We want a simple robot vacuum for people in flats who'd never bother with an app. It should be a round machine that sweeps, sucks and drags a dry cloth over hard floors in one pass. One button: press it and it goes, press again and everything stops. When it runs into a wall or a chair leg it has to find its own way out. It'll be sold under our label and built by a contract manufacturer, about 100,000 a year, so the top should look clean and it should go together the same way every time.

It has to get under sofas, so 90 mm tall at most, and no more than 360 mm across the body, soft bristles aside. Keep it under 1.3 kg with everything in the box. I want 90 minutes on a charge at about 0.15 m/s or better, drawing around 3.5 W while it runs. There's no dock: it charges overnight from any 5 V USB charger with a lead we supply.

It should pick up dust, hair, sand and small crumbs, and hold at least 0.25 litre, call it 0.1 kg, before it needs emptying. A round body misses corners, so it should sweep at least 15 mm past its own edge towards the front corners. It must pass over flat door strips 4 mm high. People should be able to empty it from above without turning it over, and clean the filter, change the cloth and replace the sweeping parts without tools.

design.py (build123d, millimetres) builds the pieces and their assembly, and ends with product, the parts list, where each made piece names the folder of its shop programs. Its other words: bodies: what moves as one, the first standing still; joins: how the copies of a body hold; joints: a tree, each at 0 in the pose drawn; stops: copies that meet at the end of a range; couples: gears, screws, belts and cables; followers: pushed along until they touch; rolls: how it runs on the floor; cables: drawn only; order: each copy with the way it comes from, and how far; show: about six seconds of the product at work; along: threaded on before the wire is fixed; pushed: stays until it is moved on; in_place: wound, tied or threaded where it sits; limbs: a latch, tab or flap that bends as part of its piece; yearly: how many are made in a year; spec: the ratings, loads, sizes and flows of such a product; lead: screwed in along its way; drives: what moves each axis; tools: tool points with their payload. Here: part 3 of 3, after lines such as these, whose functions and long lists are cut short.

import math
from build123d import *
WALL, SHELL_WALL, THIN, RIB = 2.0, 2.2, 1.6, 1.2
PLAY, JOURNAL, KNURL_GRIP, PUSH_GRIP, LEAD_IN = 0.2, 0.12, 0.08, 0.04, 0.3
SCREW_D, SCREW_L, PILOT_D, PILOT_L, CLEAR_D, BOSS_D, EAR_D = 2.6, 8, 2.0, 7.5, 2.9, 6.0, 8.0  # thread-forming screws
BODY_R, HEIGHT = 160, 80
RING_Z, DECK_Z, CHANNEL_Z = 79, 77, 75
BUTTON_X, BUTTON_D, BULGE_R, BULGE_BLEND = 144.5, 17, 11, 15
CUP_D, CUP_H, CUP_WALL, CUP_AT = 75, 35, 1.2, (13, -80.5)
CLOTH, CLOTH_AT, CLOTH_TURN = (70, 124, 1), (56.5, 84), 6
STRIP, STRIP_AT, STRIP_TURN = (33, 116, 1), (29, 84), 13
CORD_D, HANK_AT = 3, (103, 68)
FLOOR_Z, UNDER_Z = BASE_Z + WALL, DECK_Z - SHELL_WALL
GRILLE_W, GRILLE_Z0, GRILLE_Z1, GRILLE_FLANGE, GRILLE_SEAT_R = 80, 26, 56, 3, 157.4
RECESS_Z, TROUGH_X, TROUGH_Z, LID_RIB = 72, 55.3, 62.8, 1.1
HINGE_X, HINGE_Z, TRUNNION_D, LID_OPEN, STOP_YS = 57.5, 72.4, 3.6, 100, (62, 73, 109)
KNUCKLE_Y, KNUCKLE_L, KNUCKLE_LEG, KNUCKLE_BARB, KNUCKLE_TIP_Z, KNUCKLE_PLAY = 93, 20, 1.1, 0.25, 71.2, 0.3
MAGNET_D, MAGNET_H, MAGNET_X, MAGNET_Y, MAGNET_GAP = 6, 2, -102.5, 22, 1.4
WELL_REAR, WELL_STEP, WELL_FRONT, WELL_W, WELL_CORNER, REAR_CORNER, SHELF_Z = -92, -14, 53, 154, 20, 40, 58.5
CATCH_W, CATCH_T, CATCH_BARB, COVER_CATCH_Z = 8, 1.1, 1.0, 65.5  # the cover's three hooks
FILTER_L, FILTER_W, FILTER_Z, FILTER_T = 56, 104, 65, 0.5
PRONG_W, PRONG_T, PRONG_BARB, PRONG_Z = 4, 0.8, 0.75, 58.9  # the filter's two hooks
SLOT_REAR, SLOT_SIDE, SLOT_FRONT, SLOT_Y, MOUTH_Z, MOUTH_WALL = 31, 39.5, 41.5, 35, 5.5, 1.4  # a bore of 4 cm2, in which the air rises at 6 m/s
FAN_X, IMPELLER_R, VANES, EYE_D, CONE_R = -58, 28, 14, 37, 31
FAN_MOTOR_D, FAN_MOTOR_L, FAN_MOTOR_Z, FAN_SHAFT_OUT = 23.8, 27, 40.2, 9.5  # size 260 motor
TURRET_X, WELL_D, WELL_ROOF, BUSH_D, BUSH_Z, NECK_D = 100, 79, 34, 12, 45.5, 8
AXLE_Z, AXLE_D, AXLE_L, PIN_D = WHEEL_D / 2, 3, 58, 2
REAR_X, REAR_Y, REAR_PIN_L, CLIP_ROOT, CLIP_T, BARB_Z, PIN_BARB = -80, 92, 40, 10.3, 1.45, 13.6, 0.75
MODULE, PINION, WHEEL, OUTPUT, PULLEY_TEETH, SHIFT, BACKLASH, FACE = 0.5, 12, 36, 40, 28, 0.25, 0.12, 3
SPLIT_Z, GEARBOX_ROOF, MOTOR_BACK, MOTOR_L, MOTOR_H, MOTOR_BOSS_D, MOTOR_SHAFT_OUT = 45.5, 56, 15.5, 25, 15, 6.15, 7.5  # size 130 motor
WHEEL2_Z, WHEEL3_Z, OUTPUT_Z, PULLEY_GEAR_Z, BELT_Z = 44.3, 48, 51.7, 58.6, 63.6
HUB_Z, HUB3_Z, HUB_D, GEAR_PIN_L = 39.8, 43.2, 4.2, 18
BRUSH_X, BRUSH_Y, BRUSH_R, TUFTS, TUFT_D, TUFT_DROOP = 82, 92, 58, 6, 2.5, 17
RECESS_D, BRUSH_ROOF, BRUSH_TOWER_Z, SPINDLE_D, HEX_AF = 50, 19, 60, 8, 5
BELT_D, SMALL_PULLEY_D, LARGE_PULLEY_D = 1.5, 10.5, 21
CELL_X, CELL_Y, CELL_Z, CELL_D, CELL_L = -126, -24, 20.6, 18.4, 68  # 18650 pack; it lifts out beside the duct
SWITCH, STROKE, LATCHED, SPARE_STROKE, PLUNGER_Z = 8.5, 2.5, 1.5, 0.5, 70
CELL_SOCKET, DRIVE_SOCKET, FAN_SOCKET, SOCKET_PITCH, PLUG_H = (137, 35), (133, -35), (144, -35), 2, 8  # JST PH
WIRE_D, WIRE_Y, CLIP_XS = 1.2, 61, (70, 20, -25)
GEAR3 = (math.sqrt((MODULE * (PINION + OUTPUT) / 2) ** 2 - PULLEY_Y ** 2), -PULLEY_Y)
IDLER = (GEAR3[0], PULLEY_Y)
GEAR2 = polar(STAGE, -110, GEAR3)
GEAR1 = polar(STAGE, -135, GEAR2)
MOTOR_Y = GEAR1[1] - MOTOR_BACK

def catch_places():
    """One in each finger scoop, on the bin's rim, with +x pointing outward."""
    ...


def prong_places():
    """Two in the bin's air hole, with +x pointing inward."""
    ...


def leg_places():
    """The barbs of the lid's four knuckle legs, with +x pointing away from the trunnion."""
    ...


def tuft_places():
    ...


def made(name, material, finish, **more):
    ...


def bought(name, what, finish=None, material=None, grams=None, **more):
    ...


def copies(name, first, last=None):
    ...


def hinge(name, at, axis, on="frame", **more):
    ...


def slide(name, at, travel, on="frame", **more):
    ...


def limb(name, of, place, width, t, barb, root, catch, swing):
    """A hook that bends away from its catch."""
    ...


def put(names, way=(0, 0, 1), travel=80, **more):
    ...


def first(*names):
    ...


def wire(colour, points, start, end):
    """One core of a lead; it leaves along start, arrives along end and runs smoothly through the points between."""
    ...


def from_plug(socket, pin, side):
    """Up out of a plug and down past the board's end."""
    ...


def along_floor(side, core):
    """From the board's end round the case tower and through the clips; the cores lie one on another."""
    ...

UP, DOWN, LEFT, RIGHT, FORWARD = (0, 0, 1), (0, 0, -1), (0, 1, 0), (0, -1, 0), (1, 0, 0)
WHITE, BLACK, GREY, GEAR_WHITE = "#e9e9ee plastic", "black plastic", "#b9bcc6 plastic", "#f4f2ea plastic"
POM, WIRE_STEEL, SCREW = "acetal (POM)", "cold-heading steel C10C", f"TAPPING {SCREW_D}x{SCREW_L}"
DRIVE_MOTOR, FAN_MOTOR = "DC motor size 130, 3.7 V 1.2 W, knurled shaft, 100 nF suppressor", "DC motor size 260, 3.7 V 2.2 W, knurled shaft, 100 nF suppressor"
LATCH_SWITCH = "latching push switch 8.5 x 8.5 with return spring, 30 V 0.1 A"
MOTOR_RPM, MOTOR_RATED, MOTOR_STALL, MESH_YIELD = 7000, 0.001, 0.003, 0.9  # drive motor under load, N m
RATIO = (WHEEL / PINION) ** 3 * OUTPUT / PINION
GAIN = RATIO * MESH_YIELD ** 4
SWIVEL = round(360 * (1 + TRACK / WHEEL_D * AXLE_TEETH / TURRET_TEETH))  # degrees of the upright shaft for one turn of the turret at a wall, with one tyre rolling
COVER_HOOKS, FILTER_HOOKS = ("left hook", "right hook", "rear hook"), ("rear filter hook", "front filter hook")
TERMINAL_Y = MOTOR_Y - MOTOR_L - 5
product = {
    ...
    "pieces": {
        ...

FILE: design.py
        **made("Cup", "PP", "#101214 plastic"), **made("Mop cloth", "fabric", "#8f948c fabric"), **made("Hook strip", "fabric", "#151614 fabric"),
        **bought("Drive motor", DRIVE_MOTOR, "zinc steel", "steel", 16), **bought("Drive motor shaft", DRIVE_MOTOR, "steel", "steel", 0.8),
        **bought("Fan motor", FAN_MOTOR, "zinc steel", "steel", 27), **bought("Fan motor shaft", FAN_MOTOR, "steel", "steel", 0.9),
        **bought("Cell", "lithium-ion 18650 pack 3.7 V 1500 mAh with protection board and 10k NTC thermistor", "#1668d0 plastic", "lithium cell", 42),
        **bought("Belt", f"round silicone belt {BELT_D} x 205", "#e4e4e0 rubber", "silicone", 0.5),
        **bought("Tuft", "bundle of nylon bristles 2.5 x 50 with its wire anchor", BLACK, "PA6", 0.2, flexible=True),
        **bought("Switch", LATCH_SWITCH, "grey plastic", "PA6", 0.8), **bought("Switch plunger", LATCH_SWITCH, "white plastic", POM, 0.2),
        **bought("Charging jack", "DC jack 3.5 x 1.35 with break contact, for boards, 5 V 1 A", BLACK, "PBT-GF30", 0.7),
        **bought("Lamp", "LED 3 mm red, bent leads", "red plastic", "epoxy", 0.1),
        **bought("Cell socket", "JST PH socket B3B-PH-K, 2 A", "white plastic", "PA6", 0.2), **bought("Cell plug", "JST PH plug PHR-3, 2 A", "white plastic", "PA6", 0.2),
        **bought("Motor socket", "JST PH socket B2B-PH-K, 2 A", "white plastic", "PA6", 0.15), **bought("Motor plug", "JST PH plug PHR-2, 2 A", "white plastic", "PA6", 0.15),
        **bought("Charging lead", "USB-A to 3.5 x 1.35 charging lead, 0.6 m, 5 V 1 A, tied", BLACK, "PVC", 14),
        **bought("Magnet", f"MAGNET {MAGNET_D}x{MAGNET_H}"),
        **bought("Gear pin", f"steel pin {PIN_D} x {GEAR_PIN_L}, knurled at one end", "nickel steel", "steel", 0.45), **bought("Wheel pin", f"ISO2338 {AXLE_D}x{REAR_PIN_L}"),
        **bought("Idler screw", "washer-head thread-forming screw 2.6 x 8", "zinc steel", "steel", 0.6,
                 threads=[{"male": True, "d": SCREW_D, "pitch": -1.17, "from": [0, 0, 0], "to": [0, 0, -SCREW_L]}]),
        **{f"{kind} screw": {"bought": SCREW} for kind in ("Case", "Gearbox", "Drive", "Axle cap", "Bar", "Mouth", "Fan foot", "Fan cover", "Strap", "Board")},
    },
    "bodies": {
        "frame": ["Base-1"],
        "turret": ["Turret-1", "Axle cap-1", *copies("Axle cap screw", 2)],
        "axle": ["Axle-1", "Axle gear-1", *copies("Drive wheel", 2), *copies("Tyre", 2)],
        "upright shaft": ["Upright shaft-1", "Turret gear-1", "Output gear-1"],
        "pulley shaft": ["Pulley shaft-1", "Third gear-1", "Pulley gear-1"],
        "second gear": ["Second gear-1"],
        "first gear": ["First gear-1"],
        "drive rotor": ["Drive motor shaft-1", "Motor pinion-1"],
        "idler": ["Idler gear-1"],
        "left brush": ["Brush spindle-1", "Brush hub-1", *copies("Tuft", TUFTS)],
        "right brush": ["Brush spindle-2", "Brush hub-2", *copies("Tuft", TUFTS + 1, 2 * TUFTS)],
        "fan": ["Fan motor shaft-1", "Impeller-1"],
        "left wheel": ["Rear wheel-1", "Tyre-3"],
        "right wheel": ["Rear wheel-2", "Tyre-4"],
        "lid": ["Lid-1", *copies("Magnet", 2)],
        "button": ["Button-1", "Button face-1", "Switch plunger-1"],
        "bin": ["Bin-1"],
        "bin cover": ["Bin cover-1"],
        "filter": ["Filter frame-1", "Filter cloth-1"],
        "cup": ["Cup-1"],
        "cloth": ["Mop cloth-1"],
        "strip": ["Hook strip-1"],
        "lead": ["Charging lead-1"],
    },
    "joins": [
        # Every steel pin or shaft that is pressed into plastic has a straight knurl there, 0.1 over its size; it is drawn plain
        *[[m, "Lid-1", "glue"] for m in copies("Magnet", 2)], *[[m, "Upper shell-1", "glue"] for m in copies("Magnet", 3, 4)],
        ["Button face-1", "Button-1", "glue"], ["Button-1", "Switch plunger-1", "press"],  # a light push fit: the shell's sleeve keeps the button in
        ["Motor pinion-1", "Drive motor shaft-1", "press"], ["Impeller-1", "Fan motor shaft-1", "press"],
        *[[pin, "Gearbox case-1", "press"] for pin in copies("Gear pin", 2)],
        ["Third gear-1", "Pulley shaft-1", "press"], ["Pulley gear-1", "Pulley shaft-1", "press"],
        ["Output gear-1", "Upright shaft-1", "press"], ["Turret gear-1", "Upright shaft-1", "press"],
        *[[piece, "Axle-1", "press"] for piece in ("Axle gear-1", *copies("Drive wheel", 2))],
        # The tyres are moulded small and stretched over a bead
        *[[t, w, "press"] for t, w in zip(copies("Tyre", 4), copies("Drive wheel", 2) + copies("Rear wheel", 2))],
        *[[pin, "Base-1", "snap"] for pin in copies("Wheel pin", 2)],
        *[[f"Brush hub-{k}", f"Brush spindle-{k}", "snap"] for k in (1, 2)],
        *[[f"Tuft-{k + 1}", f"Brush hub-{k // TUFTS + 1}", "press"] for k in range(2 * TUFTS)],  # each tuft's wire anchor bites into the wall of its hole
        ["Cell pad-1", "Cell strap-1", "glue"], ["Mouth seal-1", "Mouth-1", "glue"], ["Fan seal-1", "Fan cover-1", "glue"],
        ["Filter cloth-1", "Filter frame-1", "glue"], *[[p, "Base-1", "glue"] for p in copies("Mop patch", 2)],
        *[[part, "Board-1", "solder"] for part in ("Switch-1", "Charging jack-1", "Lamp-1", "Cell socket-1", *copies("Motor socket", 2))],
        # The plugs are keyed and held by their friction locks
        ["Cell plug-1", "Cell socket-1", "press"], *[[f"Motor plug-{k}", f"Motor socket-{k}", "press"] for k in (1, 2)],
    ],
    "joints": [
        hinge("turret", (TURRET_X, 0, WELL_ROOF), UP),
        hinge("axle", (TURRET_X, 0, AXLE_Z), LEFT, on="turret"),
        hinge("upright shaft", (TURRET_X, 0, BUSH_Z), UP),
        *[hinge(name, (TURRET_X + at[0], at[1], z), UP) for name, at, z in
          (("pulley shaft", GEAR3, WHEEL3_Z), ("second gear", GEAR2, WHEEL2_Z), ("first gear", GEAR1, WHEEL2_Z), ("idler", IDLER, BELT_Z))],
        hinge("drive rotor", (TURRET_X + GEAR1[0], MOTOR_Y, SPLIT_Z), LEFT),
        hinge("left brush", (BRUSH_X, BRUSH_Y, BRUSH_ROOF), UP), hinge("right brush", (BRUSH_X, -BRUSH_Y, BRUSH_ROOF), UP),
        hinge("fan", (FAN_X, 0, FAN_MOTOR_Z), UP),
        hinge("left wheel", (REAR_X, REAR_Y, AXLE_Z), LEFT), hinge("right wheel", (REAR_X, -REAR_Y, AXLE_Z), LEFT),
        # Two pairs of magnets hold the lid shut with 4 N. Open, it leans on the cheeks; 4.5 N more at its edge spring it off its trunnions, and it clicks on again
        hinge("lid", (HINGE_X, 0, HINGE_Z), LEFT, range=[0, LID_OPEN], holds_by="hand"),
        # The switch has both end stops, the return spring and the latch.
        slide("button", (BUTTON_X, 0, PLUNGER_Z), [-STROKE, 0], holds_by=["Switch-1", "Switch plunger-1"]),
        # The bin lifts out by its cover's grip, and in use the lid's ribs hold it down. The cover's hooks let go at about 10 N each, the filter's at 4 N each
        slide("bin", (0, 0, SHELF_Z), [0, 60], comes_out=True, holds_by="hand", after={"lid": LID_OPEN}),
        slide("bin cover", (0, 0, RECESS_Z), [0, 40], on="bin", comes_out=True, holds_by="hand", after={"lid": LID_OPEN}),
        slide("filter", (FAN_X, 0, FILTER_Z), [0, 20], on="bin", comes_out=True, holds_by="hand", after={"lid": LID_OPEN, "bin cover": 40}),
        slide("cup", (*CUP_AT, DECK_Z), [0, 200], loose=True), slide("cloth", (*CLOTH_AT, DECK_Z), [0, 200], loose=True, after={"lead": 240}),
        slide("strip", (*STRIP_AT, DECK_Z), [0, 20], on="cloth", loose=True), slide("lead", (*HANK_AT, DECK_Z), [0, 240], loose=True),
    ],
    "limbs": [*[limb(name, "Bin cover-1", place, CATCH_W, CATCH_T, CATCH_BARB, RECESS_Z, COVER_CATCH_Z, 11) for name, place in zip(COVER_HOOKS, catch_places())],
              *[limb(name, "Filter frame-1", place, PRONG_W, PRONG_T, PRONG_BARB, FILTER_Z, PRONG_Z, 7) for name, place in zip(FILTER_HOOKS, prong_places())],
              *[limb(f"knuckle leg {k}", "Lid-1", place, KNUCKLE_L, KNUCKLE_LEG, KNUCKLE_BARB + PLAY / 2, DECK_Z - WALL, KNUCKLE_TIP_Z, 3.8) for k, place in enumerate(leg_places(), 1)]],
    "stops": [
        {"joint": "lid", "at": 0, "between": ["Lid-1", "Upper shell-1"]}, {"joint": "lid", "at": LID_OPEN, "between": ["Lid-1", "Upper shell-1"]},
    ],
    "couples": [
        {"follows": "pulley shaft", "drive": "upright shaft", "ratio": -OUTPUT / PINION, "between": ["Third gear-1", "Output gear-1"]},
        {"follows": "second gear", "drive": "pulley shaft", "ratio": -WHEEL / PINION, "between": ["Second gear-1", "Third gear-1"]},
        {"follows": "first gear", "drive": "second gear", "ratio": -WHEEL / PINION, "between": ["First gear-1", "Second gear-1"]},
        {"follows": "drive rotor", "drive": "first gear", "ratio": -WHEEL / PINION, "between": ["Motor pinion-1", "First gear-1"]},
        {"follows": "idler", "drive": "pulley shaft", "ratio": -1, "between": ["Idler gear-1", "Pulley gear-1"]},
        {"follows": "left brush", "drive": "idler", "between": ["Brush spindle-1", "Idler gear-1"], "belt": "Belt-1"},
        {"follows": "right brush", "drive": "pulley shaft", "between": ["Brush spindle-2", "Pulley gear-1"], "belt": "Belt-2"},
    ],
    # The bevel pair in the turret is a differential: the turret gear's teeth push the axle round by 24:15 of what they gain on the turret.
    # The tyres' grip keeps the turret straight up to 1.6 N of drag. At a wall one tyre slips, and the turret goes round at half the shaft's speed.
    "followers": [{"joint": "axle", "between": ["Axle gear-1", "Turret gear-1"], "pushed": True},
                  *[{"joint": name, "between": [name, "Bin-1"], "toward": -1} for name in COVER_HOOKS + FILTER_HOOKS]],
    "rolls": {"along": list(FORWARD), "wheels": [["axle", "Tyre-1"], ["axle", "Tyre-2"], ["left wheel", "Tyre-3"], ["right wheel", "Tyre-4"]], "driven_by": "axle"},
    "drives": [
        # one motor for wheels, swivel and brushes: 78 rpm here, 124 at the wheels (0.2 m/s) and 130 at the brushes
        {"joint": "upright shaft", "by": ["Drive motor-1", "Drive motor shaft-1"], "rated": round(MOTOR_RATED * GAIN, 3), "peak": round(MOTOR_STALL * GAIN, 3), "speed": round(6 * MOTOR_RPM / RATIO)},
        {"joint": "fan", "by": ["Fan motor-1", "Fan motor shaft-1"], "rated": 0.0015, "peak": 0.006, "speed": 6 * 9000},
    ],
    "tools": [{"on": "Mouth-1", "at": [SLOT_SIDE, 0, MOUTH_Z], "payload_kg": 0.1}],  # the load is the dust, 0.3 of the bin's 0.5 litre, and lies in the bin above the mouth
    # Rails: charge 5 V 0.3 A, from the jack through the linear charger to the cell; cell 3.7 V, 0.95 A running and 3 A for an instant at the start.
    # Cell and its thermistor: three cores to the cell socket; the pack's own board cuts off at 3 V and on a short circuit.
    # Drive motor (0.35 A) and fan motor (0.6 A): a pair each from a motor socket, with a low-side transistor and a resettable fuse each, behind the main fuse.
    # The latching button feeds both gates, so a second press stops both motors. So does a plug in the jack, or over 0.66 A in the drive motor for a second;
    # a comparator then keeps them off until the button is put off and on again.
    # There are no brakes, encoders or other sensors, and no wire crosses a joint.
    "cables": [
        *[wire(colour, [*from_plug(DRIVE_SOCKET, s / 2, -1), (132 + s, -58 - s, 53), (121 + s, -76 - s, 47), (TURRET_X + GEAR1[0] - 7.5 * s + 7, TERMINAL_Y - 9 - s, SPLIT_Z),
                        (TURRET_X + GEAR1[0] - 7.5 * s, TERMINAL_Y, SPLIT_Z)], UP, LEFT) for colour, s in (("red", -1), ("black", 1))],
        *[wire(colour, [*from_plug(FAN_SOCKET, k - 0.5, -1), *along_floor(-1, k), (FAN_X + 12, -56, FLOOR_Z + 1.5 + 1.4 * k), (FAN_X + 2.5 - 5 * k, -38, 14.5),
                        (FAN_X + 2.5 - 5 * k, -FAN_MOTOR_D / 2 - 5, FAN_MOTOR_Z - FAN_MOTOR_L + 2.5)], UP, LEFT) for k, colour in enumerate(("black", "red"))],
        *[wire(colour, [*from_plug(CELL_SOCKET, k - 1, 1), *along_floor(1, k), (-90, WIRE_Y, FLOOR_Z + 2 + 1.4 * k), (CELL_X + 10, 56, CELL_Z - 3 + 1.4 * k),
                        (CELL_X, 43, CELL_Z + 1.4 * (k - 1)), (CELL_X, CELL_Y + CELL_L / 2, CELL_Z + 1.4 * (k - 1))], UP, RIGHT) for k, colour in enumerate(("red", "black", "white"))],
    ],
    "order": [
        first("Base-1"),
        {"group": "motor", "steps": [first("Drive motor-1", "Drive motor shaft-1"), put("Motor pinion-1", LEFT, 15)]},
        {"group": "output", "steps": [first("Upright shaft-1"), put("Output gear-1", UP, 25)]},
        {"group": "third", "steps": [first("Pulley shaft-1"), put("Third gear-1", DOWN, 25)]},
        {"group": "gearbox", "steps": [
            first("Gearbox case-1"), put(copies("Gear pin", 2), UP, 20), put("First gear-1", UP, 25), put("Second gear-1", UP, 25), put("@third", UP, 25), put("@output", UP, 45),
            put("@motor", UP, 25), put("Gearbox cover-1", UP, 30), put(copies("Gearbox screw", 3), UP, 25),
            put("Pulley gear-1", UP, 15), put("Idler gear-1", UP, 15), put("Idler screw-1", UP, 15)]},
        put("@gearbox"), put(copies("Drive screw", 3)),
        put("Turret-1", DOWN, 40), put("Turret gear-1", DOWN, 35),
        *[{"group": f"wheel {k + 1}", "steps": [first(hub), put(f"Tyre-{k + 1}", LEFT, 20)]} for k, hub in enumerate(copies("Drive wheel", 2) + copies("Rear wheel", 2))],
        {"group": "axle", "steps": [first("Axle-1"), put("Axle gear-1", LEFT, 30), put("@wheel 1", LEFT, 20), put("@wheel 2", RIGHT, 20)]},
        put("@axle", DOWN, 35), put("Axle cap-1", DOWN, 25), put(copies("Axle cap screw", 2), DOWN, 25),
        *[{"group": f"rear {k}", "steps": [first(f"Wheel pin-{k}"), put(f"@wheel {k + 2}", LEFT, 25)]} for k in (1, 2)],
        put("@rear 1", DOWN, 35), put("@rear 2", DOWN, 35),
        put("Scraper lip-1"), put("Clamp bar-1"), put(copies("Bar screw", 3)), put("Mouth-1"), put(copies("Mouth screw", 2)), put("Mouth seal-1"),
        put(copies("Brush spindle", 2)), {"put": copies("Belt", 2), "in_place": "wound"},  # endless belts, stretched by 12 % over the pulleys from above
        put("Cell-1"), {"group": "strap", "steps": [first("Cell strap-1"), put("Cell pad-1", DOWN, 10)]}, put("@strap"), put(copies("Strap screw", 2)),
        {"group": "fan", "steps": [first("Fan motor-1", "Fan motor shaft-1"), put("Fan housing-1", UP, 35), put("Impeller-1", UP, 20)]},  # pressed with the motor's shaft backed up
        put("@fan"), put(copies("Fan foot screw", 3)),
        put("Fan cover-1"), put(copies("Fan cover screw", 4)), put("Fan seal-1"),
        {"group": "board", "steps": [first("Board-1"), put(["Switch-1", "Switch plunger-1"], UP, 15), put(["Charging jack-1", "Lamp-1", "Cell socket-1", *copies("Motor socket", 2)], UP, 20)]},
        put("@board"), put(copies("Board screw", 2)), put(copies("Motor plug", 2), UP, 20), put("Cell plug-1", UP, 20),
        {"group": "button", "steps": [first("Button-1"), put("Button face-1", UP, 10)]}, put("@button", UP, 20),
        put("Outlet grille-1"),
        {"group": "filter", "steps": [first("Filter frame-1"), put("Filter cloth-1", UP, 10)]},
        {"group": "bin", "steps": [first("Bin-1"), put("@filter", UP, 20), put("Bin cover-1", UP, 15)]},
        {"group": "lid", "steps": [first("Lid-1"), put(copies("Magnet", 2), DOWN, 10)]},
        {"group": "top", "steps": [first("Upper shell-1"), put(copies("Magnet", 3, 4), UP, 15)]},
        put("@top"), put(copies("Case screw", 6), DOWN, 60), put("@bin"), put("@lid", UP, 20),
        *[{"group": f"brush {k + 1}", "steps": [first(f"Brush hub-{k + 1}"), *[put(f"Tuft-{k * TUFTS + n + 1}", tuple(Plane(place).z_dir), 12) for n, place in enumerate(tuft_places())]]} for k in (0, 1)],
        put("@brush 1", DOWN, 20), put("@brush 2", DOWN, 20), put(copies("Mop patch", 2), DOWN, 15),
        put(["Cup-1", "Mop cloth-1"], UP, 20), put(["Hook strip-1", "Charging lead-1"], UP, 20),
    ],
    "show": [
        {"move": {"button": -STROKE}, "seconds": 0.3}, {"move": {"button": -LATCHED}, "seconds": 0.15},
        {"move": {"upright shaft": -720, "fan": 3600}, "seconds": 1.7, "steady": True},
        {"move": {"upright shaft": -720 - SWIVEL, "turret": -360, "fan": 7200}, "seconds": 1.7, "steady": True},
        {"move": {"upright shaft": -1440 - SWIVEL, "fan": 10800}, "seconds": 1.7, "steady": True},
        {"move": {"button": -STROKE}, "seconds": 0.15}, {"move": {"button": 0}, "seconds": 0.3},
    ],
    # The air goes from the mouth up the chimney to the filter cloth, and from under the cloth through the fan to the grille.
    "spec": {"size": [2 * BODY_R, 2 * BODY_R, None], "grams": 1100, "volts": 3.7, "watts": 3.5, "run_hours": 1.5,
             "flows": [{"of": "air", "in": [(SLOT_REAR + SLOT_FRONT) / 2, 0, MOUTH_Z + 2], "out": [FAN_X, 14, FILTER_Z + 4], "bore": 5},
                       {"of": "air", "in": [FAN_X, 14, SHELF_Z + 1], "out": [1 - BODY_R, 0, (GRILLE_Z0 + GRILLE_Z1) / 2], "bore": 3}]},
}
